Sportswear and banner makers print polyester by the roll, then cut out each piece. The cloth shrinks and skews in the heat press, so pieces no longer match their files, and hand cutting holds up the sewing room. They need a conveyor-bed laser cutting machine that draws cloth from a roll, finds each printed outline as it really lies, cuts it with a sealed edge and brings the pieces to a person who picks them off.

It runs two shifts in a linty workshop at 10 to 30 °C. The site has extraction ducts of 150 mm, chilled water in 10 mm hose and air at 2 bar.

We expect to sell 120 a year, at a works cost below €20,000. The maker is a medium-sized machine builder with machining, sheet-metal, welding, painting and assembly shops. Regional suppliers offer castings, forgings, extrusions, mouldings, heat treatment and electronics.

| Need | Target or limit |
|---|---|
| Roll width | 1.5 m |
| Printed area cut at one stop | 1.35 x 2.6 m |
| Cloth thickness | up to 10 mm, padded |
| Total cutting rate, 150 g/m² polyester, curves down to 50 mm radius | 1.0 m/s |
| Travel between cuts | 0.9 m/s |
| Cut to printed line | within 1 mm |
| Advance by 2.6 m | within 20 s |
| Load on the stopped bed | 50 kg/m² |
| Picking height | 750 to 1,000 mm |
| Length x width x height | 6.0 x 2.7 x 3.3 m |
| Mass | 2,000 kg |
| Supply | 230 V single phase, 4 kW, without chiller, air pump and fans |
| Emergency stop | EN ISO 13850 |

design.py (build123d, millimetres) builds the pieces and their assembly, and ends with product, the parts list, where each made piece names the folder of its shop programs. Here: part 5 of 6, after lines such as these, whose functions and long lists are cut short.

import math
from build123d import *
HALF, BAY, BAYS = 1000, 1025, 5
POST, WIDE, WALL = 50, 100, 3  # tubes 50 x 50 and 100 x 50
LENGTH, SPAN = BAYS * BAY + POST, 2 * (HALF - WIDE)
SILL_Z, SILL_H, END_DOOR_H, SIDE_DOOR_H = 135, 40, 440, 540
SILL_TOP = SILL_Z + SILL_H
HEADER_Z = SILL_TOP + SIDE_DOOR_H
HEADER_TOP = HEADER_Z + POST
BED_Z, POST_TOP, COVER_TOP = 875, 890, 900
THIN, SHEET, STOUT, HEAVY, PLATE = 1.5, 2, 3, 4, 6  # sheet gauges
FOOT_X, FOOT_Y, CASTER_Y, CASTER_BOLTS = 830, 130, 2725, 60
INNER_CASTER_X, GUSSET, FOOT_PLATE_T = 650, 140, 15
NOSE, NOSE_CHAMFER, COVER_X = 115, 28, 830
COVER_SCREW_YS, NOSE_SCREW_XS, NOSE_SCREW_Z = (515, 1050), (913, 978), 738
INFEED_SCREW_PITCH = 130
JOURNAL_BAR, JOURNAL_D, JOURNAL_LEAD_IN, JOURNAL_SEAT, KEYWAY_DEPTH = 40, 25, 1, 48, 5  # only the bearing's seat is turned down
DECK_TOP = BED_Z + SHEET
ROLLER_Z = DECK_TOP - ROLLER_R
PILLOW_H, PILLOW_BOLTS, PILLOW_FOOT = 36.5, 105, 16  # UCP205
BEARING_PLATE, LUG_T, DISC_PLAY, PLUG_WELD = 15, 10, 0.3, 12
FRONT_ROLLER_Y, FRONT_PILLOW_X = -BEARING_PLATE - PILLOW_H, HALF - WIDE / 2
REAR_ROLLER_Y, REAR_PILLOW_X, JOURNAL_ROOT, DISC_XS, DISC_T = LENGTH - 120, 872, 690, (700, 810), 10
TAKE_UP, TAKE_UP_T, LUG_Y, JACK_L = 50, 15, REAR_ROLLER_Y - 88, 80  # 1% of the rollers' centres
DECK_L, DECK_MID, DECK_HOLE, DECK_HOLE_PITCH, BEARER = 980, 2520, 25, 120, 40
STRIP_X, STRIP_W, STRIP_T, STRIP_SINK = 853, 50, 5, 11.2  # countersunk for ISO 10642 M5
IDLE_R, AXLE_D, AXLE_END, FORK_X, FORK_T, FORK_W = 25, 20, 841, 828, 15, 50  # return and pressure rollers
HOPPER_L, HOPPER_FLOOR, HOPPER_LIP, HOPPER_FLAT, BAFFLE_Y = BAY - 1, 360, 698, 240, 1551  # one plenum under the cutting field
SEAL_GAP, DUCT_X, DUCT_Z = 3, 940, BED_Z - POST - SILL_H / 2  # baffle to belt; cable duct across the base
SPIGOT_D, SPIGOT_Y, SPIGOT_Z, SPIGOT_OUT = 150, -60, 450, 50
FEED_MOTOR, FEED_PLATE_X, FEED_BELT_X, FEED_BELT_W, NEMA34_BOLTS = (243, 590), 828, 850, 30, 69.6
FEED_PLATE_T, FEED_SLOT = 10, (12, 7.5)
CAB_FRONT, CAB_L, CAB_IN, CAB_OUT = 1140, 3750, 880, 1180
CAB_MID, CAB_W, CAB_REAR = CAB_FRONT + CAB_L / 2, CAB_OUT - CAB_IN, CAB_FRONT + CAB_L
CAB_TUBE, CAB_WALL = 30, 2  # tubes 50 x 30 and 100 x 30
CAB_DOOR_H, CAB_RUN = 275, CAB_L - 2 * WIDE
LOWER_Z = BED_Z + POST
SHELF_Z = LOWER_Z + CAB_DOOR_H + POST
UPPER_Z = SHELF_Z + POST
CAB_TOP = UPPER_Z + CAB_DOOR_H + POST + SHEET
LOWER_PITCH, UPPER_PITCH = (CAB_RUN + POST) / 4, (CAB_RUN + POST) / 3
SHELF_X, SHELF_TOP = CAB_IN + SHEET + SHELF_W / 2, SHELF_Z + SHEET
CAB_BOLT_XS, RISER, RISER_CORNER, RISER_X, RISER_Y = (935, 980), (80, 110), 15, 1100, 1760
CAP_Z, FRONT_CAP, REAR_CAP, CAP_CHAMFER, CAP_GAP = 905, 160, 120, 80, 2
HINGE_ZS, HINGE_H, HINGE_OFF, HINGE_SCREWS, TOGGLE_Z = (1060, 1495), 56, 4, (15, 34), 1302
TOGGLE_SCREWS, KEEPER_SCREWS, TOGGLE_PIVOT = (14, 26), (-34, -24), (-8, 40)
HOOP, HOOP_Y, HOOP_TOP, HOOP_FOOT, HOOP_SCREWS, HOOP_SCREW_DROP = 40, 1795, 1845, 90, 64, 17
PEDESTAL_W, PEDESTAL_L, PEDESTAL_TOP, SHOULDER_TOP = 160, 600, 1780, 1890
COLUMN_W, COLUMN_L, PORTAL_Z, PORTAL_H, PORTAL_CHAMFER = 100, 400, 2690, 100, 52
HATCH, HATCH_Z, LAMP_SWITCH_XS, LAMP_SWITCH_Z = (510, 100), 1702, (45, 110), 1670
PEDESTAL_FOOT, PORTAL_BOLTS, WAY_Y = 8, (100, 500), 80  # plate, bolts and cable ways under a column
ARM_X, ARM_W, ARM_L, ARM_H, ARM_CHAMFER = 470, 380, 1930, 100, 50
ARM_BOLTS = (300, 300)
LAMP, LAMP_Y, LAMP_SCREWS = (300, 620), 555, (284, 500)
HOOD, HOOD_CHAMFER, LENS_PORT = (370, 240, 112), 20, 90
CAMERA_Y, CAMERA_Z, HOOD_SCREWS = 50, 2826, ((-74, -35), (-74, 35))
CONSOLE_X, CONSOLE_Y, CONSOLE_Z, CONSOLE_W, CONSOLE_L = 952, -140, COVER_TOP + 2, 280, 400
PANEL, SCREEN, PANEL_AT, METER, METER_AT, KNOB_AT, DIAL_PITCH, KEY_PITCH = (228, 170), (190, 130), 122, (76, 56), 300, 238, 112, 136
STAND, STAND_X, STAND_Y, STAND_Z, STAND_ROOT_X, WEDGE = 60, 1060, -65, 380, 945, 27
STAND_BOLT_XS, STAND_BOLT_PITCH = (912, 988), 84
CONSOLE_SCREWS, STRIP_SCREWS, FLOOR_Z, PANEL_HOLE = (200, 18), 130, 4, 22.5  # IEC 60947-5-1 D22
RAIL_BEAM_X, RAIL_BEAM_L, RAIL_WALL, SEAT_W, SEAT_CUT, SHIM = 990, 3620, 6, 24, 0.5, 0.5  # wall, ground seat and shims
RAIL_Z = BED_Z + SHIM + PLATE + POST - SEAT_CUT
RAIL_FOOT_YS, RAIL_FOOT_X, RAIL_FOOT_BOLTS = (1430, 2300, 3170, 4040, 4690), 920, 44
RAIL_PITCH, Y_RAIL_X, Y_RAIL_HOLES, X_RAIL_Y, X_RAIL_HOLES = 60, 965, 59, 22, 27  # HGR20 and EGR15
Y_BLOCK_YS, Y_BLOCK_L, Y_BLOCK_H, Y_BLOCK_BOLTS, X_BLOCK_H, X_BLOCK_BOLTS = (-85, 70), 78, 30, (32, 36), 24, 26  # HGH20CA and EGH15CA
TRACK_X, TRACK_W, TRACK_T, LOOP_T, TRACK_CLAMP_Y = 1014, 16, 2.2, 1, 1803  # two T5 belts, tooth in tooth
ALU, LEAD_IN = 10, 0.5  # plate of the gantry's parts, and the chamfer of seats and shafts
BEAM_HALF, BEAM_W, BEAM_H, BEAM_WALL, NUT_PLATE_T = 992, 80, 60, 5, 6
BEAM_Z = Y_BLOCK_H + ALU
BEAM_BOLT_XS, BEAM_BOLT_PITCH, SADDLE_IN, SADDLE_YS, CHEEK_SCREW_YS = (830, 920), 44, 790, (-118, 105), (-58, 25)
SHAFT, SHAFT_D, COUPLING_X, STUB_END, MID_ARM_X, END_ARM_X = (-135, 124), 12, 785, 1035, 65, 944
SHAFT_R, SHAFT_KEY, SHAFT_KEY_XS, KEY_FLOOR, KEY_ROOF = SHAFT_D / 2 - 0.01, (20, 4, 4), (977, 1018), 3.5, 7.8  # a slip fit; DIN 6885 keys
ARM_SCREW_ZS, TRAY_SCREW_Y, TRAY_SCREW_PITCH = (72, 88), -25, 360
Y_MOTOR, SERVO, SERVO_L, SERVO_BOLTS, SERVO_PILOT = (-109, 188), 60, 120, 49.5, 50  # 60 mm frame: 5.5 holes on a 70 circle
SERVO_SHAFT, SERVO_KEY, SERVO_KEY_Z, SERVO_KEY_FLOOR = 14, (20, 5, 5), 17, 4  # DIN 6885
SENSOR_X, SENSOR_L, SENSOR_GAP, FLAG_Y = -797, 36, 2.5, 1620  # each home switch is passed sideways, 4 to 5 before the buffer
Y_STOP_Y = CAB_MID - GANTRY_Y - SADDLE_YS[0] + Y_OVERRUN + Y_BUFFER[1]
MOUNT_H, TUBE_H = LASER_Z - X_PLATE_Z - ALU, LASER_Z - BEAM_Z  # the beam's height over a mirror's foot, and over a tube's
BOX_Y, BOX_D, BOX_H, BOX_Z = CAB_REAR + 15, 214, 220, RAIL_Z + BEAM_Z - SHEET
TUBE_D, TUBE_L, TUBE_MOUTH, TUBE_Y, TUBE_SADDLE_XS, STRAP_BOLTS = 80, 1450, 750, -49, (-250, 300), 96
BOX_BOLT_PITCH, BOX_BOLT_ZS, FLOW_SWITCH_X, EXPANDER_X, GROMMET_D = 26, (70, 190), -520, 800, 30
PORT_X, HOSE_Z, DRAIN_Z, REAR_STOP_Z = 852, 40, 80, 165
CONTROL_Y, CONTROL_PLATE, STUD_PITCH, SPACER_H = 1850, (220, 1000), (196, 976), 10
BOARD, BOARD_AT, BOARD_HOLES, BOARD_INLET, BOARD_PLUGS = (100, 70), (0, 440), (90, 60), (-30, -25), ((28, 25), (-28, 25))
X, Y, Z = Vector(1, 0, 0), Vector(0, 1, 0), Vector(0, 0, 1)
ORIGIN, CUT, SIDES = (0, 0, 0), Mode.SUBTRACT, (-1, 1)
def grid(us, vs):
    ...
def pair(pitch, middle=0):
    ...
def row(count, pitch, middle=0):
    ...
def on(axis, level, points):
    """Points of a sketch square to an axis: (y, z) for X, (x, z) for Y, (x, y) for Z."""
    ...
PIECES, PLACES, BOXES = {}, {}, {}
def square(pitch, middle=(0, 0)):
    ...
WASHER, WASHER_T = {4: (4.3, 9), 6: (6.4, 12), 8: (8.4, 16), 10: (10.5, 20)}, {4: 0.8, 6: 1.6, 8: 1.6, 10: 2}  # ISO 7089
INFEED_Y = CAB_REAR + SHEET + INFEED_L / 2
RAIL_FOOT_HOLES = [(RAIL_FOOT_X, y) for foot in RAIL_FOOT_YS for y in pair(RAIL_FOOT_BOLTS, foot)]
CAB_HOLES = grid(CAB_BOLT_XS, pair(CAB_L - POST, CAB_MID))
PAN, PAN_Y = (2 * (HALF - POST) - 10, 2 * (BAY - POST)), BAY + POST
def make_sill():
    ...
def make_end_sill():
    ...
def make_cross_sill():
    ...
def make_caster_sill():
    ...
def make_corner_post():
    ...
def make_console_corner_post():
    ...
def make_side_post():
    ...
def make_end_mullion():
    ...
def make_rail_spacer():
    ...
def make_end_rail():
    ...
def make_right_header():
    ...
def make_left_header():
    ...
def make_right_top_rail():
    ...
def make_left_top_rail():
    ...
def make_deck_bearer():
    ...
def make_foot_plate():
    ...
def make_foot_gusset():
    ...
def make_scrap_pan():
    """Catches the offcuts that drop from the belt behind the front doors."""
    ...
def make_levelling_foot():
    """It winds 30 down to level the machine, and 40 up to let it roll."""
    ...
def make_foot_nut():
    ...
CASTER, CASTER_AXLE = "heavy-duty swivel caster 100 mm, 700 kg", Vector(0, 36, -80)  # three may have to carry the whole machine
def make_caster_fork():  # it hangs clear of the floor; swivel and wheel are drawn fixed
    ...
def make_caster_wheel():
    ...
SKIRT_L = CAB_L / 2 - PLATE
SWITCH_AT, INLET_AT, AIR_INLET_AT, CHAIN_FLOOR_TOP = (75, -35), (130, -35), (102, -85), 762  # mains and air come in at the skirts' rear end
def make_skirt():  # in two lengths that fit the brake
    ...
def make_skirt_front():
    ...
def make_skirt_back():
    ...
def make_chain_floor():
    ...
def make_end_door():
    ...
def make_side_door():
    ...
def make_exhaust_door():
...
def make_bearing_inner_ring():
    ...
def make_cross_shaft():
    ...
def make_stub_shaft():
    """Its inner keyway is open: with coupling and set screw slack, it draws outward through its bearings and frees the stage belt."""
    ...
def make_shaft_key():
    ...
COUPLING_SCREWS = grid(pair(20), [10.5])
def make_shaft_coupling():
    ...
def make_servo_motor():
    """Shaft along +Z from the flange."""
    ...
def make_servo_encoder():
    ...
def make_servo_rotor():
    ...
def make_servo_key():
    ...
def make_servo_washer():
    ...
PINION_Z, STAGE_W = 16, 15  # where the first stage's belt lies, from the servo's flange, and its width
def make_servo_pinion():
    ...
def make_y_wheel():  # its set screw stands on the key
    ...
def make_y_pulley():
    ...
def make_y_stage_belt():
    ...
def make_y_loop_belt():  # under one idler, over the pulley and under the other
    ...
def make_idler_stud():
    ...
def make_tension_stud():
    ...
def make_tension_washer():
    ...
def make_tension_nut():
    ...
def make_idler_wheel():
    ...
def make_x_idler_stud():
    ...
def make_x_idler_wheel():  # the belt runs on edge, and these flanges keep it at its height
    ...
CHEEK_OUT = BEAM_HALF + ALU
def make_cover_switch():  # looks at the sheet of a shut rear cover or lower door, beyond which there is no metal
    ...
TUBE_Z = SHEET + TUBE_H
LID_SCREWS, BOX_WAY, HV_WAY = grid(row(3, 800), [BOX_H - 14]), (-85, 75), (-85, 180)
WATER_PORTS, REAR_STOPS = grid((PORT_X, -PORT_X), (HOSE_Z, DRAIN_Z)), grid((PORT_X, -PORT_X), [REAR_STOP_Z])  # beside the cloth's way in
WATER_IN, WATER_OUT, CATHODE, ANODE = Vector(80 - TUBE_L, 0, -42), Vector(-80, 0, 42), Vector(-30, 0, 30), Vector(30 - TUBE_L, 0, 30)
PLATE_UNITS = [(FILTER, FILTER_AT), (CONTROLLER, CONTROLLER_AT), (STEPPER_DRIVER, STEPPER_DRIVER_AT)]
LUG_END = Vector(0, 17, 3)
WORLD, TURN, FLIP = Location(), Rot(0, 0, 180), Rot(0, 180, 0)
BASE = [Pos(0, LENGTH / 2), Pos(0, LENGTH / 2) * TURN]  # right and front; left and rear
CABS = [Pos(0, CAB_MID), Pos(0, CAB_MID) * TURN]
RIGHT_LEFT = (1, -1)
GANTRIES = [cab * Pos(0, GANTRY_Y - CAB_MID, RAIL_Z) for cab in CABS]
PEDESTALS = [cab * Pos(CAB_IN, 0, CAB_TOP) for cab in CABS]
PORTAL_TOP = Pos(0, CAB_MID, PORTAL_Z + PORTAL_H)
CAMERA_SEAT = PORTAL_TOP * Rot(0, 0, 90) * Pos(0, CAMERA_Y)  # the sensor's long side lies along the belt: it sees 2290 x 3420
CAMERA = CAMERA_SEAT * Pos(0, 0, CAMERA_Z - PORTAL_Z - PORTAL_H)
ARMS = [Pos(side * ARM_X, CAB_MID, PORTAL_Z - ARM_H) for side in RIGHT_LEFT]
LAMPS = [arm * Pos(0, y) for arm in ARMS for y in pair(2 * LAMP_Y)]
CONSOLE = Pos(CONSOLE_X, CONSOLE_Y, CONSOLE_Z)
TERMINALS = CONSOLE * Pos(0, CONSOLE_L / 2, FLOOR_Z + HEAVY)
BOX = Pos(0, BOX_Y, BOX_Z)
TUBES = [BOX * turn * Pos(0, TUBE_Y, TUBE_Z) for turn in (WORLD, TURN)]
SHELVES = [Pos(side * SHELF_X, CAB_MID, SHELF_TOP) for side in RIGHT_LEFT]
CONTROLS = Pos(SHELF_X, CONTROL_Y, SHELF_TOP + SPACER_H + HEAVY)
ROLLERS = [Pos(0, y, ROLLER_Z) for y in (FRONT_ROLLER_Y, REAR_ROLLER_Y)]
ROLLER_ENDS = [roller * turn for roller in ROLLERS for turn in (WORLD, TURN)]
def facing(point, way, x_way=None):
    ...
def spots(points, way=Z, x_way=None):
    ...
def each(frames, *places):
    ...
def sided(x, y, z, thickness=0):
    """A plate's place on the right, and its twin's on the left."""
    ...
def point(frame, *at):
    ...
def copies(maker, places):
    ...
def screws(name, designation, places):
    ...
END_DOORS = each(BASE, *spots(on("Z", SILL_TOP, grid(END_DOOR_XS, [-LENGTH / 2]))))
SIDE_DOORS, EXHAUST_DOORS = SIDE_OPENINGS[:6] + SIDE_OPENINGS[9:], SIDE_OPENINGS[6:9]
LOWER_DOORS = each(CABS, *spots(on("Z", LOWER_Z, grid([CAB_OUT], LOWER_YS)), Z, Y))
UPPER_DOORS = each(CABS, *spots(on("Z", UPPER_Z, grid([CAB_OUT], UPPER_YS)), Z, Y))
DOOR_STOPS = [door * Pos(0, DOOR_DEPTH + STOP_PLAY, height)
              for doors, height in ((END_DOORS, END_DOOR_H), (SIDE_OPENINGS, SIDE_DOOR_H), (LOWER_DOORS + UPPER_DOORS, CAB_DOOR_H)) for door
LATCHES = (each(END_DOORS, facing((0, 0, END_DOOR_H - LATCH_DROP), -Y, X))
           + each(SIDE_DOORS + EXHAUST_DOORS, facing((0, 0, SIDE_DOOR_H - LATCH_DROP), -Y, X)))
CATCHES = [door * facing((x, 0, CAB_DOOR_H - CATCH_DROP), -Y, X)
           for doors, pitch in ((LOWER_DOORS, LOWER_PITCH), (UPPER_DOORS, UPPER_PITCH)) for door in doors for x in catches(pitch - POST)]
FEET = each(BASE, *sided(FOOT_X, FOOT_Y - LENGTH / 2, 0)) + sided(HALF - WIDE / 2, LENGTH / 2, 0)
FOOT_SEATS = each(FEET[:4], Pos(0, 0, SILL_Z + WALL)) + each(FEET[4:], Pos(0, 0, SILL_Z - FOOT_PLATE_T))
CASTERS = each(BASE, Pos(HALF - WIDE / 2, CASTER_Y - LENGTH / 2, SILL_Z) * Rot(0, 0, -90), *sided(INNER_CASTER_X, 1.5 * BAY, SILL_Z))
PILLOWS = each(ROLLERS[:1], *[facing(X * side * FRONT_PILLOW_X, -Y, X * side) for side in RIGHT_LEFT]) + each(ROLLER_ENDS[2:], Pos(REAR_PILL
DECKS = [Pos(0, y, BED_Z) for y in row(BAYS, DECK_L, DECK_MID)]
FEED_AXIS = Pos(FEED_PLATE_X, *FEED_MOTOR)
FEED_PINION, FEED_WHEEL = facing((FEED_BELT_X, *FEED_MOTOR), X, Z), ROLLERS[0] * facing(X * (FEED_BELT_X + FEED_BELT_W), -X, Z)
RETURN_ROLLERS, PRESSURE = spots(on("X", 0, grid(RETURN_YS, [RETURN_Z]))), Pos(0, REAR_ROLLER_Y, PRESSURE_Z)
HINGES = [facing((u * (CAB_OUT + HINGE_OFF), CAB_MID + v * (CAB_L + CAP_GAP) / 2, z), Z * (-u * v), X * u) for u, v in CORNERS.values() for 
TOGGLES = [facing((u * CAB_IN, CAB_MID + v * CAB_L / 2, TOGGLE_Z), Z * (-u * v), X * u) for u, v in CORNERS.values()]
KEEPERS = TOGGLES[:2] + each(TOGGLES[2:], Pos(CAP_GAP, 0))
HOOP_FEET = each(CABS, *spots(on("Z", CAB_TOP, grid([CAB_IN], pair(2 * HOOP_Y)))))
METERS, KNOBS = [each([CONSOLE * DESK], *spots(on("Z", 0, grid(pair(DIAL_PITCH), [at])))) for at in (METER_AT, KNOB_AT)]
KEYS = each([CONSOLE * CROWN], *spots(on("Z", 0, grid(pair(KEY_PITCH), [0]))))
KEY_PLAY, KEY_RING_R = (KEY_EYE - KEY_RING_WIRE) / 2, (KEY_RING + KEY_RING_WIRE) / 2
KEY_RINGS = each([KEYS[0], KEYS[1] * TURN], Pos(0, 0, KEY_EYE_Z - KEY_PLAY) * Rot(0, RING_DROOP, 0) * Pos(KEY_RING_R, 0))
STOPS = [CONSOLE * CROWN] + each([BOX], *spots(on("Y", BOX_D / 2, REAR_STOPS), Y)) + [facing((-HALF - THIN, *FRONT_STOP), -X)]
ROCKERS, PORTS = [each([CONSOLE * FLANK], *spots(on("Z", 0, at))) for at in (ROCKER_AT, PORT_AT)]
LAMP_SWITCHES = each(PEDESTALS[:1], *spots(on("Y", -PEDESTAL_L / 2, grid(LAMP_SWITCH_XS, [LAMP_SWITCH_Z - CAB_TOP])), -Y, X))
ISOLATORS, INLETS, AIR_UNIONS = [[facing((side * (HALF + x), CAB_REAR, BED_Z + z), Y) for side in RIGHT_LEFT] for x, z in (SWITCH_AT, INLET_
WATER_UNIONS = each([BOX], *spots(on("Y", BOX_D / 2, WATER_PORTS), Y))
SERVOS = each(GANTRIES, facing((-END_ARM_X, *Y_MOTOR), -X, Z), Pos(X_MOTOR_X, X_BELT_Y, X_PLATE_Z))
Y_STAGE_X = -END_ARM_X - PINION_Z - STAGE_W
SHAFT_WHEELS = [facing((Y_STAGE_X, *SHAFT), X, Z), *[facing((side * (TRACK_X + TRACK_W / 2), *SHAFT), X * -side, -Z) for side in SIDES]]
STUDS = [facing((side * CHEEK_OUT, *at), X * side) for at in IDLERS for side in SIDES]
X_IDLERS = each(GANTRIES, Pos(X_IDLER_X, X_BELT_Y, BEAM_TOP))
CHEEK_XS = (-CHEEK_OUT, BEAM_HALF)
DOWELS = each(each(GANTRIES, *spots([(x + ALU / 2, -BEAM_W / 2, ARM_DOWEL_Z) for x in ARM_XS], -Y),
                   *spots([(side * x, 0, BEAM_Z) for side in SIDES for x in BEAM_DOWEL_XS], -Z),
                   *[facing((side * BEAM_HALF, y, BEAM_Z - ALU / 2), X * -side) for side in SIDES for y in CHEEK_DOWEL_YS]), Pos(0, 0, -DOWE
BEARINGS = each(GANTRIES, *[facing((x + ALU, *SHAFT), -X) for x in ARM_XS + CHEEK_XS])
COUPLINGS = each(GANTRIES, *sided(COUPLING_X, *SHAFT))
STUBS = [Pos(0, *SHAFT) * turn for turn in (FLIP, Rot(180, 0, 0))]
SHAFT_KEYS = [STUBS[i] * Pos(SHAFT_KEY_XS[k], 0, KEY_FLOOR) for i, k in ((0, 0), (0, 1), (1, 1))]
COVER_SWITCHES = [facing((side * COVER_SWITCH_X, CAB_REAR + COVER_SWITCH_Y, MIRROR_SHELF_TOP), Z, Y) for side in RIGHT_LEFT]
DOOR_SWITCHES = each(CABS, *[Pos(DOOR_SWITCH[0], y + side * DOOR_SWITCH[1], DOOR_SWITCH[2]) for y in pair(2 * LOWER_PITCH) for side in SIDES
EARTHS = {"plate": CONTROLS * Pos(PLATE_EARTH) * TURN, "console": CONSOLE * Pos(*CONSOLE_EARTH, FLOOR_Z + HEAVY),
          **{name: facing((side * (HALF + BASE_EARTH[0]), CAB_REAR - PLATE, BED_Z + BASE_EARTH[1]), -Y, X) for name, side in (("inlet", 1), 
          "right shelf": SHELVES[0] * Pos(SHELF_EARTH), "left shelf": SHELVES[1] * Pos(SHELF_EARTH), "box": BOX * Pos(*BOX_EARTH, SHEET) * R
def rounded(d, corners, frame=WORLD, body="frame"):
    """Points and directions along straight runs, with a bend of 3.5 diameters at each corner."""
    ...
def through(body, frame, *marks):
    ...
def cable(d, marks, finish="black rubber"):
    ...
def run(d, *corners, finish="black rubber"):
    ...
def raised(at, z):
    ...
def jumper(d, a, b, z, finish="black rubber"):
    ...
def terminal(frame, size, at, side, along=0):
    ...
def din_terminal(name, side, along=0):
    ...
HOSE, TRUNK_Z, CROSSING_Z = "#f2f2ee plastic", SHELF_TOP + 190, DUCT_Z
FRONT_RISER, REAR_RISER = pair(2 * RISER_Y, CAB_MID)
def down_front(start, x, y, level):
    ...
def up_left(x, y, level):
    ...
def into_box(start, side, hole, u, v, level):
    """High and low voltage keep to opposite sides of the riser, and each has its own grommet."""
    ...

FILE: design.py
def supply_cables():
    line, control, stepper = [lambda side, along=0, u=u: terminal(CONTROLS, *u, side, along) for u in PLATE_UNITS]
    board = lambda x, y: point(CONTROLS, BOARD_AT[0] + x, BOARD_AT[1] + y, SPACER_H + 6)
    inlet, outlet, breaker = point(ISOLATORS[0], 0, 0, -42), point(INLETS[1], 0, 0, -42), din_terminal("Breaker", 1)
    plug = point(INLETS[0], 0, 0, -42)
    bow = (plug + inlet) / 2 - Y * 50
    fuse = lambda k: din_terminal("Terminal block", -1, 15 + 5 * k)
    found = [run(12, inlet, inlet - Y * 75, raised(inlet - Y * 75, TRUNK_Z + 90), raised(breaker, TRUNK_Z + 90), breaker),
             run(9, *down_front(din_terminal("Terminal block", 1, -18), 1075, -40, TRUNK_Z + 60), (-1125, FRONT_RISER - 40, CROSSING_Z),
                 (-1125, REAR_RISER - 150, CROSSING_Z), outlet - Y * 80, outlet),
             cable(12, through("frame", WORLD, (plug, -Y), *[(bow + out * 36, out.cross(Z)) for out in (X, -Y, -X)], (inlet, Y)))]
    found += [jumper(d, a, b, TRUNK_Z + lift) for d, a, b, lift in (
        (12, din_terminal("Breaker", -1), line(-1, -20), 0), (12, line(1, 20), din_terminal("Terminal block", -1, -32), 12),
        (10, din_terminal("Terminal block", -1, -18), din_terminal("Contactor", -1, -10), -35),
        (10, din_terminal("Contactor", 1, -10), din_terminal("Second contactor", -1, -10), -60),
        (5, din_terminal("Terminal block", -1, -5), din_terminal("Control supply", -1), -14), (6, din_terminal("Control supply", 1), din_terminal("Terminal block", 1, 35), -24),
        (8, din_terminal("Second contactor", 1, 15), din_terminal("Stepper supply", 1, -25), -22), (3, fuse(0), din_terminal("Safety relay", 1), -45),
        (4, din_terminal("Safety relay", -1, -6), din_terminal("Contactor", -1, 12), -45), (4, din_terminal("Safety relay", -1), din_terminal("Second contactor", -1, 12), -50),
        (4, fuse(1), control(1, -70), -10), (4, fuse(2), board(*BOARD_INLET), -2), (5, din_terminal("Stepper supply", 1, 25), stepper(1, -40), -30),
        (4, control(1, -50), stepper(1, 40), -90))]
    motor, past_duct = point(FEED_AXIS, -195, 0, 58), FRONT_RISER - 95
    found.append(run(8, *down_front(stepper(1), 1090, -22, TRUNK_Z + 24), (1090, past_duct, CROSSING_Z), (880, past_duct, CROSSING_Z), (880, past_duct, HEADER_Z - 5),
                     raised(motor, HEADER_Z - 5), motor))
    for k, side in enumerate(RIGHT_LEFT):
        first, second, laser = [lambda along, out=-1, u=u: terminal(SHELVES[k], *u, out * side, along) for u in SHELF_UNITS]
        for d, start, end, level, lane in ((9, din_terminal("Second contactor", 1, -13 * k), first(-50), TRUNK_Z + 36, -4), (7, control(1, 20 * k), first(-20), TRUNK_Z + 48, 12)):
            across = [*up_left(1078, lane, level), raised(end, level), end]
            found.append(run(d, *down_front(start, 1078, lane, level), *across) if k else jumper(d, start, end, level))
        found += [jumper(8, first(10), second(-50), TRUNK_Z - 70), jumper(8, second(10), laser(-100), TRUNK_Z - 40),
                  jumper(5, first(45), second(-20), TRUNK_Z - 55), jumper(5, second(45), laser(-60), TRUNK_Z - 25)]
        anode, cathode = [point(TUBES[1 - k], pin + X * TUBE_MOUTH) for pin in (ANODE, CATHODE)]
        red, blue = into_box(laser(110, 1), side, HV_WAY, -2, 5, TRUNK_Z - 56), into_box(laser(70, 1), side, HV_WAY, -4, -5, TRUNK_Z - 47)
        top = BOX_Z + BOX_H - 8 - 5 * k
        found += [run(6, *red, (side * 740, anode.Y, top - 18), raised(anode, top - 18), anode, finish="red rubber"),
                  run(3, *blue, (side * 740, blue[-1].Y, top), (cathode.X, blue[-1].Y, top), raised(cathode, top), cathode, finish="blue rubber")]
        switch = point(TUBES[1 - k], FLOW_SWITCH_X, 0, HOSE_Z + 10 - TUBE_H)
        flow = into_box(board(*BOARD_PLUGS[k]) - X * 5, 1, BOX_WAY, -7, 2 * side, TRUNK_Z + 90 + 4 * k)
        found.append(run(3, *flow, (switch.X, flow[-1].Y, flow[-1].Z), raised(switch, flow[-1].Z), switch))
        for start, end, level, lane in ((board(*BOARD_PLUGS[k]) + X * 5, laser(-20), TRUNK_Z, 22), (din_terminal("Terminal block", 1, 3 - 6 * k), laser(20), TRUNK_Z + 8, 30)):
            across = [*up_left(1090, lane, level), raised(end, level), end]
            found.append(run(5, *down_front(start, 1090, lane, level + 70), *across) if k else jumper(5, start, end, level))
    for d, start, u in ((9, control(1, 60), 5.2), (7, din_terminal("Terminal block", 1, -10), -0.6), (7, din_terminal("Safety relay", 1, -6), -5.8)):
        lane, low, end = FRONT_RISER + 38 + 1.5 * u, STAND_Z + u, point(TERMINALS, 30 + 2 * u, -12, 16)
        found.append(run(d, *down_front(start, 1112 + u, lane - FRONT_RISER, TRUNK_Z + 125 + 2 * u), (1112 + u, lane - 110, CROSSING_Z),
                         (915 + u, lane - 110, CROSSING_Z), (915 + u, lane - 110, low),
                         (STAND_ROOT_X + u, 200, low), (STAND_ROOT_X + u, STAND_Y + u, low), (STAND_X + u, STAND_Y + u, low),
                         (STAND_X + u, STAND_Y + u, end.Z + 10), end - Y * 50, end))
    backs = ([(CONSOLE * DESK * Pos(0, PANEL_AT + 40), 28)] + [(f, 30) for f in METERS] + [(f, 24) for f in KNOBS] + [(f, 42) for f in KEYS + STOPS[:1]]
             + [(f, 26) for f in ROCKERS + PORTS[2:]] + [(f, 28) for f in PORTS[:2]])
    for x, (device, depth) in zip(row(len(backs), 7), sorted(backs, key=lambda b: b[0].position.X)):
        found.append(cable(3, rounded(3, [point(TERMINALS, x, 0, 24), point(TERMINALS, x, 0, 41), raised(point(device, 0, 0, -depth - 16), CONSOLE_Z + 52), point(device, 0, 0, -depth)])))
    column, loft = CAB_IN + COLUMN_W / 2, PORTAL_Z + 50
    camera = point(CAMERA, 65, -CAMERA_Y, 0)
    found.append(run(5, control(-1, 60), raised(control(-1, 60), TRUNK_Z + 20), (column, CAB_MID + WAY_Y, TRUNK_Z + 20), (column, CAB_MID + WAY_Y, loft),
                     raised(camera + Y * 30, loft), camera + Y * 30, camera))
    for switch, arm, u, source in zip(LAMP_SWITCHES, ARMS, (-8, 8), (fuse(3), fuse(4))):
        back, way = point(switch, 0, 0, -26), Vector(column + u, CAB_MID - WAY_Y, 0)
        first, second = [point(arm, 0, y, 10) for y in pair(2 * LAMP_Y - 400)]
        found += [run(4, source, raised(source, TRUNK_Z + 70 + u), raised(way, TRUNK_Z + 70 + u), raised(way, back.Z - 6), back - Z * 6),
                  run(4, back + Z * 6, raised(way, back.Z + 6), raised(way, loft + u), (arm.position.X + 100, way.Y, loft + u), raised(arm.position, loft + u),
                      arm.position + Z * 50, first + Z * 40, first),
                  jumper(4, first + X * 20, second + X * 20, first.Z + 30)]
    return found


def safety_loop():
    """The rear end's stop buttons and cover switches, the lower doors' switches and the left front stop button, in series."""
    right, left = [point(BOX, x - math.copysign(9.5, x), BOX_D / 2 - 36, z) for x, z in REAR_STOPS]
    near, far = [point(switch, -SENSOR_L / 2, 0, 6) for switch in COVER_SWITCHES]
    entry, relay = into_box(din_terminal("Safety relay", 1, 6), 1, BOX_WAY, 2, 5, TRUNK_Z + 110), din_terminal("Safety relay", -1, 6)
    way_out, riser, back, floor = point(BOX, -780, *BOX_WAY), Vector(RISER_X, REAR_RISER + 25, TRUNK_Z + 116), BOX_Y + BOX_D / 2 - 10, BOX_Z + 15
    found = [run(4, *entry, (780, right.Y, entry[-1].Z), (780, right.Y, right.Z), right),
             run(4, right, right - X * 25, (815, back, right.Z - 40), (815, back, floor), (-815, back, floor), (-815, back, left.Z - 40), left + X * 25, left),
             run(4, left, (-780, left.Y, left.Z), (-780, left.Y, way_out.Z), way_out, (far.X, way_out.Y, way_out.Z), (far.X, BOX_Y, far.Z), far),
             run(4, relay, raised(relay, riser.Z), riser, raised(riser, near.Z), (riser.X, BOX_Y, near.Z), (near.X, BOX_Y, near.Z), near)]
    for side, cover, doors in ((1, near, DOOR_SWITCHES[3::-1]), (-1, far, DOOR_SWITCHES[4:])):  # from the rear forward, behind the mullions
        ends, bends = [[point(door, -SENSOR_L / 2 - out, 0, 6) for door in doors] for out in (0, 14)]
        lane, level = side * 1141, ends[0].Z
        found.append(run(4, cover, (cover.X, BOX_Y + 10, cover.Z), (lane, BOX_Y + 10, cover.Z), (lane, BOX_Y + 10, level),
                         (lane, ends[0].Y + 100, level), bends[0], ends[0]))
        found += [run(4, ends[k], bends[k], bends[k + 1], ends[k + 1]) for k in range(3)]
    stop = point(STOPS[3], 0, 0, -42)
    return found + [run(4, ends[3], bends[3], (lane, ends[3].Y - 100, level), (lane, 1205, level), (lane, 1205, DUCT_Z + 10),
                        (-930, 1160, DUCT_Z + 10), (-930, stop.Y, stop.Z), stop)]


def earth_wires():
    """Each lug has its own wire: from the inlet and the outlet, from the console's strip, the others from the Terminal block."""
    tail = lambda name: [point(EARTHS[name], LUG_END + Y * 25), point(EARTHS[name], LUG_END)]
    drop = lambda name, level: [raised(tail(name)[0], level), *tail(name)]
    bar, level = lambda k: din_terminal("Terminal block", 1, 24 - 5 * k), TRUNK_Z - 30
    ways = [[bar(k), raised(bar(k), level + 6 * k), *drop(name, level + 6 * k)] for k, name in enumerate(("plate", "right shelf"))]
    ways += [[*down_front(bar(2), 1100, -10, TRUNK_Z + 80), *up_left(1066, -10, level), *drop("left shelf", level)],
             [*into_box(bar(3), 1, BOX_WAY, 0, -5, TRUNK_Z + 100), (740, BOX_Y - 97, BOX_Z + 40), (190, BOX_Y - 97, BOX_Z + 40), *tail("box")],
             [point(TERMINALS, 0, -12, 8), *tail("console")]]
    ways += [[point(socket, 0, 0, -42), point(socket, 0, 0, -90), tail(name)[0] - Y * 80, *tail(name)] for socket, name in zip(INLETS, ("inlet", "outlet"))]
    return [run(4, *way, finish="#8fb82e plastic") for way in ways]


def water_hoses():
    """From a union through the flow switch and the tube to a union. The clip at each barb is left out."""
    found = []
    for k, tube_ in enumerate(TUBES):
        inlet, outlet = [at + X * TUBE_MOUTH for at in (WATER_IN, WATER_OUT)]
        after, before = [Vector(x, 0, HOSE_Z - TUBE_Z) for x in pair(80, FLOW_SWITCH_X)]
        cold, warm = [point(tube_.inverse() * union, 0, 0, -28) for union in WATER_UNIONS[2 * k:2 * k + 2]]
        lane, drop, top = -TUBE_Y - 8, outlet.X - 40, BOX_H - TUBE_Z - 14
        found += [cable(10, rounded(10, [cold, (cold.X, lane, cold.Z), (before.X + 110, lane, cold.Z), before + X * 50, before], tube_), HOSE),
                  cable(10, through("frame", tube_, (after, -X), (inlet, Z)), HOSE),
                  cable(10, rounded(10, [outlet, raised(outlet, top), (drop, -TUBE_Y, top), (drop, -TUBE_Y, warm.Z), (warm.X, -TUBE_Y, warm.Z), warm], tube_), HOSE)]
    return found


if __name__ == "__main__":
    assembly = Compound(children=[
        *copies(make_sill, each(BASE, Pos(HALF - WIDE / 2, 0, SILL_Z + SILL_H / 2))),  # Sill
        *copies(make_end_sill, each(BASE, Pos(0, (WIDE - LENGTH) / 2, SILL_Z + SILL_H / 2))),  # End sill
        *copies(make_cross_sill, [Pos(0, y, SILL_Z + SILL_H / 2) for y in pair(BAY, LENGTH / 2)]),  # Cross sill
        *copies(make_caster_sill, [Pos(0, y, SILL_Z + SILL_H / 2) for y in pair(3 * BAY, LENGTH / 2)]),  # Caster sill
        *copies(make_console_corner_post, [Pos(HALF - WIDE / 2, POST / 2, SILL_Z)]),  # Console corner post
        *copies(make_corner_post, each(BASE, *sided(HALF - WIDE / 2, (POST - LENGTH) / 2, SILL_Z))[1:]),  # Corner post
        *copies(make_side_post, each(BASE, *[Pos(HALF - POST / 2, y, SILL_TOP) for y in row(BAYS - 1, BAY)])),  # Side post
        *copies(make_rail_spacer, each(BASE, *[Pos(HALF - POST / 2, y, HEADER_TOP) for y in row(BAYS - 1, BAY)])),  # Rail spacer
        *copies(make_end_mullion, each(BASE, Pos(0, (POST - LENGTH) / 2, SILL_TOP))),  # End mullion
        *copies(make_end_rail, each(BASE, Pos(0, (POST - LENGTH) / 2, SILL_TOP + END_DOOR_H + POST / 2))),  # End rail
        *copies(make_right_header, [Pos(HALF - POST / 2, 0, HEADER_Z + POST / 2)]),  # Right header
        *copies(make_left_header, [Pos(POST / 2 - HALF, 0, HEADER_Z + POST / 2)]),  # Left header
        *copies(make_right_top_rail, [Pos(HALF - WIDE / 2, 0, BED_Z - POST / 2)]),  # Right top rail
        *copies(make_left_top_rail, [Pos(WIDE / 2 - HALF, 0, BED_Z - POST / 2)]),  # Left top rail
        *copies(make_deck_bearer, [Pos(0, DECK_MID + y, BED_Z - BEARER / 2) for y in BEARER_YS]),  # Deck bearer
        *copies(make_foot_gusset, FOOT_SEATS[:4:2] + each(FOOT_SEATS[1:4:2], Pos(0, 0, FOOT_PLATE_T) * FLIP)),  # Foot gusset
        *copies(make_foot_plate, FOOT_SEATS[4:]),  # Foot plate
        *copies(make_scrap_pan, [Pos(0, PAN_Y, SILL_TOP)]),  # Scrap pan
        *copies(make_levelling_foot, FEET),  # Levelling foot
        *copies(make_foot_nut, each(FOOT_SEATS, FLIP)),  # Foot nut
        *copies(make_caster_fork, CASTERS),  # Caster fork
        *copies(make_caster_wheel, each(CASTERS, Pos(CASTER_AXLE))),  # Caster wheel
        *screws("Caster bolt", "ISO4762 M6x20", each(CASTERS, *spots(on("Z", -PLATE, square(CASTER_BOLTS)), -Z))),  # Caster bolt
        *copies(make_skirt, each(CABS, *[Pos(HALF, y, BED_Z) for y in pair(SKIRT_L)])),  # Skirt
        *copies(make_skirt_front, [Pos(HALF, CAB_FRONT, BED_Z), Pos(-HALF, CAB_FRONT + PLATE, BED_Z) * TURN]),  # Skirt front
        *copies(make_skirt_back, [Pos(HALF, CAB_REAR - PLATE, BED_Z), Pos(-HALF, CAB_REAR, BED_Z) * TURN]),  # Skirt back
        *copies(make_chain_floor, each(CABS, Pos(HALF, 0, CHAIN_FLOOR_TOP - HEAVY))),  # Chain floor
        *copies(make_end_door, END_DOORS),  # End door
        *copies(make_side_door, SIDE_DOORS),  # Side door
        *copies(make_exhaust_door, EXHAUST_DOORS),  # Exhaust door
        *copies(make_lower_door, LOWER_DOORS),  # Lower door
        *copies(make_upper_door, UPPER_DOORS),  # Upper door
        *copies(make_door_stop, DOOR_STOPS),  # Door stop
        *copies(make_door_latch, LATCHES),  # Door latch
        *copies(make_latch_bolt, LATCHES),  # Latch bolt
        *copies(make_door_catch, CATCHES),  # Door catch
        *copies(make_catch_bolt, CATCHES),  # Catch bolt
        *copies(make_right_table_cover, [Pos(HALF, 0, COVER_TOP)]),  # Right table cover
        *copies(make_left_table_cover, [Pos(-HALF, 0, COVER_TOP)]),  # Left table cover
        *copies(make_nose_bracket, sided(sum(NOSE_SCREW_XS) / 2, 0, HEADER_Z)),  # Nose bracket
        *copies(make_right_infeed_cover, [Pos(HALF, INFEED_Y, COVER_TOP)]),  # Right infeed cover
        *copies(make_left_infeed_cover, [Pos(-HALF, INFEED_Y, COVER_TOP)]),  # Left infeed cover
        *screws("Cover screw", "ISO7380 M5x12", [facing((side * (HALF + THIN), y, COVER_TOP + z), X * side) for side in SIDES for y, z in grid(COVER_SCREW_YS, COVER_SCREW_ZS)]
                + [facing((side * x, -NOSE, NOSE_SCREW_Z), -Y) for side in SIDES for x in NOSE_SCREW_XS]),  # Cover screw
        *screws("Infeed screw", "ISO7380 M5x14", [facing((side * (HALF + STOUT), y, COVER_TOP + z), X * side)
                                                  for side in SIDES for y, z in grid(pair(INFEED_SCREW_PITCH, INFEED_Y), COVER_SCREW_ZS)]),  # Infeed screw

        *copies(make_hopper, [Pos(0, y, HOPPER_FLOOR) for y in HOPPER_YS]),  # Hopper
        *copies(make_cleanout_end, [Pos(HALF - POST - SHEET, y, HOPPER_FLOOR) for y in HOPPER_YS]),  # Cleanout end
        *copies(make_spigot_end, [Pos(POST - HALF, y, HOPPER_FLOOR) for y in HOPPER_YS]),  # Spigot end
        *copies(make_exhaust_spigot, [Pos(POST - HALF, y + SPIGOT_Y, SPIGOT_Z) * TURN for y in HOPPER_YS]),  # Exhaust spigot
        *copies(make_cleanout_lid, [Pos(HALF - POST, y + SPIGOT_Y, SPIGOT_Z) for y in HOPPER_YS]),  # Cleanout lid
        *screws("Cleanout screw", "ISO7380 M4x12", each(PLACES["Cleanout lid"], *spots(on("X", SHEET, grid(pair(SPIGOT_D + 40), [0])), X))),  # Cleanout screw
        *copies(make_deck_panel, DECKS[:-1] + each(DECKS[-1:], TURN)),  # Deck panel
        *copies(make_air_baffle, each(CABS[::-1], Pos(0, BAFFLE_Y, BED_Z))),  # Air baffle
        *copies(make_edge_strip, sided(STRIP_X, DECK_MID, DECK_TOP)),  # Edge strip
        *screws("Strip screw", "ISO10642 M5x20", each(sided(STRIP_X, DECK_MID, DECK_TOP + STRIP_T), *[Pos(0, y) for y in BEARER_YS])),  # Strip screw
        *copies(make_mesh_belt, [Pos(0, (FRONT_ROLLER_Y + REAR_ROLLER_Y) / 2, ROLLER_Z)]),  # Mesh belt
        *copies(make_roller_tube, ROLLERS),  # Roller tube
        *copies(make_roller_sleeve, ROLLERS),  # Roller sleeve
        *copies(make_roller_disc, each(ROLLER_ENDS, *[Pos(x, 0) for x in DISC_XS])),  # Roller disc
        *copies(make_front_journal, each(ROLLER_ENDS[:2], Pos(JOURNAL_ROOT, 0))),  # Front journal
        *copies(make_rear_journal, each(ROLLER_ENDS[2:], Pos(JOURNAL_ROOT, 0))),  # Rear journal

        *copies(make_roller_key, [ROLLERS[0] * Pos(KEY_X, 0, JOURNAL_BAR / 2 - KEYWAY_DEPTH)]),  # Roller key
        *copies(make_pillow_block, PILLOWS),  # Pillow block
        *copies(make_pillow_insert, PILLOWS),  # Pillow insert
        *screws("Insert screw", "ISO4026 M6x6", each(PILLOWS, Pos(INSERT_SCREW + Z * 6))),  # Insert screw
        *copies(make_pillow_washer, each(PILLOWS, *[Pos(0, y, PILLOW_FOOT - PILLOW_H) for y in pair(PILLOW_BOLTS)])),  # Pillow washer
        *screws("Pillow bolt", "ISO4017 M10x30", each(PLACES["Pillow washer"][:4], Pos(0, 0, WASHER_T[10]))),  # Pillow bolt
        *screws("Take up bolt", "ISO4017 M10x45", each(PLACES["Pillow washer"][4:], Pos(0, 0, WASHER_T[10]))),  # Take up bolt
        *copies(make_nut_bar, sided(REAR_PILLOW_X, REAR_ROLLER_Y, HEADER_TOP - LUG_T)),  # Nut bar
        *copies(make_bearing_plate, sided(FRONT_PILLOW_X, -BEARING_PLATE, ROLLER_Z)),  # Bearing plate
        *copies(make_take_up_plate, [Pos(REAR_PILLOW_X, REAR_ROLLER_Y, HEADER_TOP), Pos(-REAR_PILLOW_X, REAR_ROLLER_Y, HEADER_TOP + TAKE_UP_T) * FLIP]),  # Take up plate
        *copies(make_take_up_lug, sided(REAR_PILLOW_X, LUG_Y, HEADER_TOP + TAKE_UP_T)),  # Take up lug
        *screws("Jack screw", f"ISO4017 M8x{JACK_L}", each(sided(REAR_PILLOW_X, REAR_ROLLER_Y - 70 - JACK_L, HEADER_TOP + TAKE_UP_T + 12), facing(ORIGIN, -Y))),  # Jack screw
        *copies(make_feed_motor_plate, [FEED_AXIS]),  # Feed motor plate
        *copies(make_feed_guard, [WORLD]),  # Feed guard
        *copies(make_feed_motor, [FEED_AXIS]),  # Feed motor
        *copies(make_feed_motor_shaft, [FEED_AXIS]),  # Feed motor shaft
        *copies(make_feed_motor_washer, each([FEED_AXIS], *spots(on("X", FEED_PLATE_T, FEED_SLOTS), X))),  # Feed motor washer
        *screws("Feed motor screw", "ISO4762 M6x20", each(PLACES["Feed motor washer"], Pos(0, 0, WASHER_T[6]))),  # Feed motor screw
        *copies(make_feed_pinion, [FEED_PINION]),  # Feed pinion
        *copies(make_feed_wheel, [FEED_WHEEL]),  # Feed wheel
        *screws("Feed pinion screw", "ISO4026 M6x10", [FEED_PINION * facing((-20, 0, -7), -X)]),  # Feed pinion screw
        *screws("Feed wheel screw", "ISO4026 M6x10", [FEED_WHEEL * facing((-JOURNAL_BAR / 2 - 10, 0, -7), -X)]),  # Feed wheel screw
        *copies(make_feed_belt, [ROLLERS[0] * Pos(FEED_BELT_X, 0)]),  # Feed belt
        *copies(make_return_axle, RETURN_ROLLERS),  # Return axle
        *copies(make_return_roller, RETURN_ROLLERS),  # Return roller
        *copies(make_pressure_axle, [PRESSURE]),  # Pressure axle
        *copies(make_pressure_roller, [PRESSURE]),  # Pressure roller
        *copies(make_axle_fork, [at for y in RETURN_YS for at in sided(FORK_X, y, RETURN_Z, FORK_T)]),  # Axle fork
        *copies(make_fork_web, each(CABS, *[at for y in (0, BAY) for at in sided((HALF - POST - SHEET + FORK_X + FORK_T) / 2, BAFFLE_Y - HEAVY - 1 - y, HOPPER_LIP)])),  # Fork web
        *copies(make_cable_duct, [Pos(0, CAB_MID - RISER_Y, DUCT_Z)]),  # Cable duct
        *copies(make_duct_bush, each(PLACES["Cable duct"], *[facing(X * side * DUCT_X, X * side, Y) for side in RIGHT_LEFT])),  # Duct bush
        *copies(make_pressure_guide, sided(COVER_X, REAR_ROLLER_Y, PRESSURE_Z, STOUT)),  # Pressure guide

        *copies(make_lower_sill, each(CABS, Pos(CAB_OUT - CAB_TUBE / 2, 0, LOWER_Z - POST / 2))),  # Lower sill
        *copies(make_lower_lintel, each(CABS, Pos(CAB_OUT - CAB_TUBE / 2, 0, SHELF_Z - POST / 2))),  # Lower lintel
        *copies(make_upper_sill, each(CABS, Pos(CAB_OUT - CAB_TUBE / 2, 0, UPPER_Z - POST / 2))),  # Upper sill
        *copies(make_upper_lintel, each(CABS, Pos(CAB_OUT - CAB_TUBE / 2, 0, UPPER_Z + CAB_DOOR_H + POST / 2))),  # Upper lintel
        *copies(make_hinge_post, each(CABS, Pos(CAB_OUT - CAB_TUBE / 2, (WIDE - CAB_L) / 2, BED_Z))),  # Hinge post
        *copies(make_opposite_hinge_post, each(CABS, Pos(CAB_OUT - CAB_TUBE / 2, (CAB_L - WIDE) / 2, BED_Z))),  # Opposite hinge post
        *copies(make_cabinet_mullion, each(CABS, *spots(on("X", CAB_OUT - CAB_TUBE / 2, grid(row(3, LOWER_PITCH), [LOWER_Z]) + grid(pair(UPPER_PITCH), [UPPER_Z]))))),  # Cabinet mullion
        *copies(make_front_inner_post, sided(CAB_IN + CAB_TUBE / 2, CAB_FRONT + POST / 2, BED_Z)),  # Front inner post
        *copies(make_rear_inner_post, [facing((side * (CAB_IN + CAB_TUBE / 2), CAB_REAR - POST / 2, BED_Z), Z, X * side) for side in RIGHT_LEFT]),  # Rear inner post
        *copies(make_inner_rail, each(CABS, Pos(CAB_IN + CAB_TUBE / 2, 0, SHELF_Z - POST / 2))),  # Inner rail
        *copies(make_shelf_tie, each(CABS, *[Pos(CAB_IN + CAB_W / 2, y, SHELF_Z - CAB_TUBE / 2) for y in row(5, (CAB_L - POST) / 4)])),  # Shelf tie
        *copies(make_cabinet_foot, each(CABS, *[Pos(CAB_IN + CAB_TUBE, y, BED_Z) for y in pair(CAB_L - POST)])),  # Cabinet foot
        *screws("Cabinet bolt", "ISO4762 M6x20", [at for x, y in CAB_HOLES for at in sided(x, y, BED_Z + PLATE)]),  # Cabinet bolt
        *copies(make_beam_stop, sided(CAB_IN + CAB_W / 2, CAB_FRONT + (POST - PLATE) / 2, BEAM_STOP_Z)),  # Beam stop
        *copies(make_mirror_shelf, [Pos(CAB_IN + CAB_TUBE, CAB_REAR, MIRROR_SHELF_TOP - LUG_T), Pos(-CAB_IN - CAB_TUBE, CAB_REAR, MIRROR_SHELF_TOP) * FLIP]),  # Mirror shelf
        *copies(make_door_switch_plate, each(CABS, *[Pos(CAB_OUT - CAB_TUBE, y, DOOR_SWITCH[2] - PLATE) for y in pair(2 * LOWER_PITCH)])),  # Door switch plate
        *copies(make_cover_switch, COVER_SWITCHES + DOOR_SWITCHES),  # Cover switch
        *screws("Cover switch screw", "ISO4762 M3x16", each(COVER_SWITCHES + DOOR_SWITCHES, *spots(on("Z", 11, SENSOR_SCREWS)))),  # Cover switch screw
        *copies(make_roof_tie, each(PEDESTALS, *[Pos(0, y, -SHEET - PLATE) for y in pair(PORTAL_BOLTS[1])])),  # Roof tie
        *copies(make_shelf, [SHELVES[0] * Pos(0, 0, -SHEET), SHELVES[1] * FLIP]),  # Shelf
        *copies(make_bulkhead, each(CABS, *[Pos(CAB_IN + SHEET, y, SHELF_TOP) for y in (-CAB_L / 2, CAB_L / 2 - SHEET)])),  # Bulkhead
        *copies(make_cabinet_wall, each(PEDESTALS, WORLD, Pos(SHEET, 0) * TURN)),  # Cabinet wall
        *copies(make_cabinet_roof, each(PEDESTALS, Pos(0, 0, -SHEET))),  # Cabinet roof
        *copies(make_right_front_cover, [Pos(CAB_IN, CAB_FRONT, CAP_Z)]),  # Right front cover
        *copies(make_left_front_cover, [Pos(-CAB_IN, CAB_FRONT, CAP_Z)]),  # Left front cover
        *copies(make_right_rear_cover, [Pos(CAB_IN, CAB_REAR, CAP_Z) * TURN]),  # Right rear cover
        *copies(make_left_rear_cover, [Pos(-CAB_IN, CAB_REAR, CAP_Z) * TURN]),  # Left rear cover
        *copies(make_fixed_hinge_leaf, HINGES),  # Fixed hinge leaf
        *copies(make_moving_hinge_leaf, HINGES),  # Moving hinge leaf
        *screws("Hinge screw", "ISO7380 M4x12", each(HINGES, *spots(on("X", 2 - HINGE_OFF, grid([HINGE_SCREWS[0]], pair(HINGE_SCREWS[1]))), X))),  # Hinge screw
        *screws("Leaf screw", "ISO7380 M4x12", each(HINGES, *spots(on("X", 2 - HINGE_OFF, grid([-HINGE_SCREWS[0]], pair(HINGE_SCREWS[1]))), X))),  # Leaf screw
        *copies(make_toggle_base, TOGGLES[2:]),  # Toggle base
        *copies(make_toggle_lever, TOGGLES[2:]),  # Toggle lever
        *copies(make_toggle_keeper, KEEPERS[2:]),  # Toggle keeper
        *copies(make_cover_strap, each(TOGGLES[:2], Pos(-SHEET, 0))),  # Cover strap
        *screws("Toggle screw", "ISO7380 M3x10", each(TOGGLES, *spots(on("X", -2, grid(TOGGLE_SCREWS, [0])), -X))),  # Toggle screw
        *screws("Keeper screw", "ISO7380 M3x10", each(KEEPERS, *spots(on("X", -2, grid(KEEPER_SCREWS, [0])), -X))),  # Keeper screw
        *copies(make_hoop_bar, each(CABS, facing((-CAB_IN - HOOP / 2, -HOOP_Y, HOOP_TOP - HOOP / 2), X, Z))),  # Hoop bar
        *copies(make_hoop_leg, each(HOOP_FEET, Pos(HOOP / 2, 0, SHEET))),  # Hoop leg
        *copies(make_hoop_foot, HOOP_FEET),  # Hoop foot
        *screws("Hoop screw", "ISO7380 M5x12", each(HOOP_FEET, *spots(on("X", -SHEET, grid(pair(HOOP_SCREWS), [-HOOP_SCREW_DROP])), -X))),  # Hoop screw
        *copies(make_hoop_nut, each(PLACES["Hoop screw"], Pos(0, 0, -2 * SHEET) * FLIP)),  # Hoop nut

        *copies(make_right_pedestal, PEDESTALS[:1]),  # Right pedestal
        *copies(make_left_pedestal, PEDESTALS[1:]),  # Left pedestal
        *copies(make_pedestal_foot, PEDESTALS),  # Pedestal foot
        *screws("Portal bolt", "ISO4762 M8x16", each(PEDESTALS, *spots(on("Z", -SHEET - PLATE, PORTAL_HOLES), -Z))),  # Portal bolt
        *copies(make_pedestal_hatch, each(PEDESTALS, Pos(PEDESTAL_W, 0, HATCH_Z - CAB_TOP))),  # Pedestal hatch
        *screws("Hatch screw", "ISO7380 M4x12", each(PEDESTALS, *[facing((PEDESTAL_W + THIN, y, HATCH_Z - CAB_TOP), X) for y, _ in HATCH_SCREWS])),  # Hatch screw
        *copies(make_lamp_switch, LAMP_SWITCHES),  # Lamp switch
        *copies(make_pedestal_shoulder, each(CABS, Pos(CAB_IN, 0, PEDESTAL_TOP))),  # Pedestal shoulder
        *copies(make_column, each(CABS, Pos(CAB_IN, 0, SHOULDER_TOP))),  # Column
        *copies(make_column_cheek, PEDESTALS),  # Column cheek
        *copies(make_portal_floor, [Pos(0, CAB_MID, PORTAL_Z)]),  # Portal floor
        *copies(make_portal_beam, [Pos(0, CAB_MID, PORTAL_Z)]),  # Portal beam
        *copies(make_light_arm, ARMS),  # Light arm
        *copies(make_arm_soffit, ARMS),  # Arm soffit
        *screws("Arm bolt", "ISO4762 M6x16", each(ARMS, *spots(on("Z", ARM_H - SHEET, square(ARM_BOLTS)), -Z))),  # Arm bolt
        *copies(make_lamp_frame, LAMPS),  # Lamp frame
        *copies(make_lamp_diffuser, LAMPS),  # Lamp diffuser
        *screws("Lamp screw", "ISO7380 M4x16", each(LAMPS, *spots(on("Z", -6, square(LAMP_SCREWS)), -Z))),  # Lamp screw
        *copies(make_camera_hood, [PORTAL_TOP]),  # Camera hood
        *copies(make_camera_bracket, [CAMERA_SEAT]),  # Camera bracket
        *copies(make_camera, [CAMERA]),  # Camera
        *copies(make_camera_screw, [CAMERA * facing(Y * STOUT, Y)]),  # Camera screw
        *screws("Hood screw", "ISO7380 M5x12", each([PORTAL_TOP], *spots(on("Z", HOOD[2], HOOD_SCREWS)))),  # Hood screw

        *copies(make_console, [CONSOLE]),  # Console
        *copies(make_console_floor, [CONSOLE]),  # Console floor
        *screws("Console screw", "ISO7380 M4x6", each([CONSOLE], *spots(on("Y", CONSOLE_L, grid(pair(CONSOLE_SCREWS[0]), CONSOLE_SCREWS[1:])), Y),
                                                      *spots(on("X", -CONSOLE_W / 2, grid(pair(CONSOLE_SCREWS[0], CONSOLE_L / 2), CONSOLE_SCREWS[1:])), -X))),  # Console screw
        *copies(make_terminal_strip, [TERMINALS]),  # Terminal strip
        *screws("Terminal screw", "ISO7380 M4x6", [TERMINALS * Pos(x, 0, 2) for x in pair(STRIP_SCREWS)]),  # Terminal screw
        *copies(make_stand_post, [Pos(STAND_X, STAND_Y, STAND_Z + CORNER)]),  # Stand post
        *copies(make_stand_wedge, [facing((STAND_X - CORNER, STAND_Y, STAND_Z), X + Z, X - Z), facing((STAND_ROOT_X + CORNER, STAND_Y, STAND_Z), Y - X, -X - Y)]),  # Stand wedge
        *copies(make_stand_link, [facing((STAND_X - CORNER, STAND_Y, STAND_Z), -X, -Z)]),  # Stand link
        *copies(make_stand_root, [facing((STAND_ROOT_X, -PLATE, STAND_Z), -Y, -X)]),  # Stand root
        *copies(make_stand_flange, [Pos(STAND_ROOT_X, -PLATE, STAND_Z)]),  # Stand flange
        *screws("Stand bolt", "ISO4762 M6x20", spots(on("Y", -PLATE, grid(STAND_BOLT_XS, pair(STAND_BOLT_PITCH, STAND_Z))), -Y)),  # Stand bolt
        *copies(make_touch_panel, [CONSOLE * DESK * Pos(0, PANEL_AT)]),  # Touch panel
        *copies(make_touch_glass, [CONSOLE * DESK * Pos(0, PANEL_AT, 6)]),  # Touch glass
        *copies(make_meter, METERS),  # Meter
        *copies(make_meter_display, each(METERS, Pos(0, 0, 1))),  # Meter display
        *copies(make_power_knob, KNOBS),  # Power knob
        *copies(make_knob_cap, each(KNOBS, Pos(0, 0, 24))),  # Knob cap
        *copies(make_knob_nut, each(KNOBS, Pos(0, 0, -THIN) * FLIP)),  # Knob nut
        *copies(make_stop_body, STOPS),  # Stop body
        *copies(make_stop_mushroom, STOPS),  # Stop mushroom
        *copies(make_key_switch, KEYS),  # Key switch
        *copies(make_key_ring, KEY_RINGS),  # Key ring
        *copies(make_spare_key, each(KEY_RINGS, Pos(KEY_RING_R, 0) * Rot(0, -RING_DROOP - SPARE_LEAN, 0) * Pos(0, 0, -KEY_PLAY))),  # Spare key
        *copies(make_panel_nut, each(KEYS + STOPS[:1], Pos(0, 0, -THIN) * FLIP) + each(STOPS[1:3] + WATER_UNIONS, Pos(0, 0, -SHEET) * FLIP)
                + each(ISOLATORS + INLETS + AIR_UNIONS, Pos(0, 0, -PLATE) * FLIP) + each(STOPS[3:], Pos(0, 0, -THIN) * FLIP)),  # Panel nut
        *copies(make_red_rocker, ROCKERS),  # Red rocker
        *copies(make_stick_port, PORTS[2:]),  # Stick port
        *copies(make_data_port, PORTS[:2]),  # Data port
        *screws("Port screw", "ISO7380 M3x6", each([CONSOLE * FLANK], *spots(on("Z", 0, PORT_SCREWS)))),  # Port screw

        *copies(make_rail_beam, each(CABS, Pos(RAIL_BEAM_X, 0, RAIL_Z + SEAT_CUT - POST / 2))),  # Rail beam
        *copies(make_tube_plug, each(PLACES["Rail beam"], *[facing(Y * side * RAIL_BEAM_L / 2, Y * side, X) for side in SIDES])),  # Tube plug
        *copies(make_rail_shim, [facing((side * RAIL_FOOT_X, y, BED_Z), Z, X * side) for side in RIGHT_LEFT for y in RAIL_FOOT_YS]),  # Rail shim
        *copies(make_rail_foot, each(PLACES["Rail shim"], Pos(0, 0, SHIM))),  # Rail foot
        *screws("Rail foot bolt", "ISO4762 M6x25", [at for x, y in RAIL_FOOT_HOLES for at in sided(x, y, BED_Z + SHIM + PLATE)]),  # Rail foot bolt
        *copies(make_y_rail, each(CABS, Pos(Y_RAIL_X, 0, RAIL_Z))),  # Y rail
        *screws("Y rail screw", "ISO4762 M5x16", each(CABS, *[Pos(Y_RAIL_X, y, RAIL_Z + 9) for y in Y_RAIL_YS])),  # Y rail screw
        *copies(make_y_track_belt, each(CABS, Pos(TRACK_X, 0, RAIL_Z + SEAT_CUT))),  # Y track belt
        *copies(make_y_drive_belt, each(PLACES["Y track belt"], Pos(0, 0, TRACK_T))),  # Y drive belt
        *copies(make_track_clamp, each(PLACES["Y drive belt"], *[Pos(0, y, LOOP_T) for y in pair(2 * TRACK_CLAMP_Y)])),  # Track clamp
        *screws("Track screw", "ISO7380 M4x12", each(PLACES["Track clamp"], *[Pos(x, 0, HEAVY) for x in TRACK_SCREW_XS])),  # Track screw
        *copies(make_home_flag, each(CABS, Pos(RAIL_BEAM_X - WIDE / 2 - STOUT, FLAG_Y, RAIL_Z - POST / 2))),  # Home flag
        *screws("Flag screw", "ISO7380 M4x8", each(PLACES["Home flag"], *spots(on("X", 0, grid(pair(20), [0])), -X))),  # Flag screw
        *copies(make_left_y_stop, each(CABS, Pos(-RAIL_FACE, Y_STOP_Y, RAIL_Z))),  # Left y stop
        *copies(make_right_y_stop, each(CABS, Pos(RAIL_FACE, Y_STOP_Y, RAIL_Z) * FLIP)),  # Right y stop
        *screws("Y stop screw", "ISO4762 M5x12", each(CABS, *[facing((side * (RAIL_FACE - PLATE), Y_STOP_Y + y, RAIL_Z + z), X * -side)
                                                              for side in SIDES for y, z in Y_STOP_SCREWS])),  # Y stop screw

        *copies(make_gantry_beam, each(GANTRIES, Pos(0, 0, BEAM_Z + BEAM_H / 2))),  # Gantry beam
        *copies(make_dowel, DOWELS),  # Dowel
        *copies(make_saddle, each(GANTRIES, Pos(-BEAM_HALF, 0, BEAM_Z - ALU / 2) * FLIP, Pos(BEAM_HALF, 0, BEAM_Z - ALU / 2))),  # Saddle
        *copies(make_nut_plate, each(GANTRIES, *[turn * Pos(0, 0, BEAM_Z + BEAM_WALL) for turn in (TURN, WORLD)])),  # Nut plate
        *screws("Beam bolt", "ISO4762 M6x25", each(GANTRIES, *[facing((side * x, y, Y_BLOCK_H), -Z) for side in SIDES for x, y in BEAM_BOLTS])),  # Beam bolt
        *copies(make_y_block, each(GANTRIES, *[Pos(side * Y_RAIL_X, y) for side in SIDES for y in Y_BLOCK_YS])),  # Y block
        *screws("Y block screw", "ISO4762 M5x16", each(GANTRIES, *[Pos(side * x, y, BEAM_Z) for side in SIDES for x, y in BLOCK_BOLTS])),  # Y block screw
        *copies(make_gantry_cheek, each(GANTRIES, *[Pos(x, 0) for x in CHEEK_XS])),  # Gantry cheek
        *screws("Cheek screw", "ISO4762 M5x20", each(GANTRIES, *[facing((side * CHEEK_OUT, y, BEAM_Z - ALU / 2), X * side) for side in SIDES for y in CHEEK_SCREW_YS])),  # Cheek screw
        *copies(make_y_motor_arm, each(GANTRIES, Pos(ARM_XS[0], 0))),  # Y motor arm
        *copies(make_bearing_arm, each(GANTRIES, *[Pos(x, 0) for x in ARM_XS[1:]])),  # Bearing arm
        *screws("Arm screw", "ISO4762 M4x14", each(GANTRIES, *[facing((x + ALU / 2, BEAM_WALL - BEAM_W / 2, z), Y) for x, z in grid(ARM_XS, ARM_SCREW_ZS)])),  # Arm screw
        *copies(make_bearing_outer_ring, BEARINGS),  # Bearing outer ring
        *copies(make_bearing_inner_ring, BEARINGS),  # Bearing inner ring
        *copies(make_cross_shaft, each(GANTRIES, Pos(1 - COUPLING_X, *SHAFT))),  # Cross shaft
        *copies(make_stub_shaft, each(GANTRIES, *each(STUBS, Pos(STUB_START, 0)))),  # Stub shaft
        *copies(make_shaft_key, each(GANTRIES, *SHAFT_KEYS)),  # Shaft key
        *copies(make_shaft_coupling, COUPLINGS),  # Shaft coupling
        *screws("Coupling screw", "ISO4762 M4x14", each(COUPLINGS, *spots(on("Z", 5, COUPLING_SCREWS)))),  # Coupling screw
        *copies(make_servo_motor, SERVOS),  # Servo motor
        *copies(make_servo_encoder, SERVOS),  # Servo encoder
        *copies(make_servo_rotor, SERVOS),  # Servo rotor
        *copies(make_servo_washer, each(SERVOS, *spots(on("Z", -7, square(SERVO_BOLTS)), -Z))),  # Servo washer
        *screws("Servo screw", "ISO4762 M4x16", each(PLACES["Servo washer"], Pos(0, 0, WASHER_T[4]))),  # Servo screw
        *copies(make_servo_pinion, each(SERVOS, Pos(0, 0, PINION_Z))),  # Servo pinion
        *copies(make_servo_key, each(SERVOS, facing((SERVO_KEY_FLOOR, 0, SERVO_KEY_Z), X, Z))),  # Servo key
        *screws("Pinion screw", "ISO4026 M4x6", each(SERVOS, facing((-SERVO_SHAFT / 2 - 6, 0, PINION_Z - 7), -X))),  # Pinion screw
        *copies(make_y_wheel, each(GANTRIES, SHAFT_WHEELS[0])),  # Y wheel
        *copies(make_y_pulley, each(GANTRIES, *SHAFT_WHEELS[1:])),  # Y pulley
        *screws("Wheel screw", "ISO4026 M4x6", each(GANTRIES, *[wheel * facing((-r - 6, 0, -7), -X)
                                                                for wheel, r in zip(SHAFT_WHEELS, (KEY_FLOOR + SHAFT_KEY[2], SHAFT_R, SHAFT_R))])),  # Wheel screw
        *copies(make_y_stage_belt, each(GANTRIES, Pos(Y_STAGE_X, 0))),  # Y stage belt
        *copies(make_y_loop_belt, each(GANTRIES, *[Pos(side * TRACK_X - TRACK_W / 2, 0) for side in SIDES])),  # Y loop belt
        *copies(make_tension_stud, each(GANTRIES, *STUDS[:2])),  # Tension stud
        *copies(make_tension_washer, each(PLACES["Tension stud"], Pos(0, 0, -ALU) * FLIP)),  # Tension washer
        *copies(make_tension_nut, each(PLACES["Tension washer"], Pos(0, 0, WASHER_T[8]))),  # Tension nut
        *copies(make_idler_stud, each(GANTRIES, *STUDS[2:])),  # Idler stud
        *copies(make_idler_wheel, each(GANTRIES, *STUDS)),  # Idler wheel
        *copies(make_x_idler_stud, X_IDLERS),  # X idler stud
        *copies(make_x_idler_wheel, X_IDLERS),  # X idler wheel
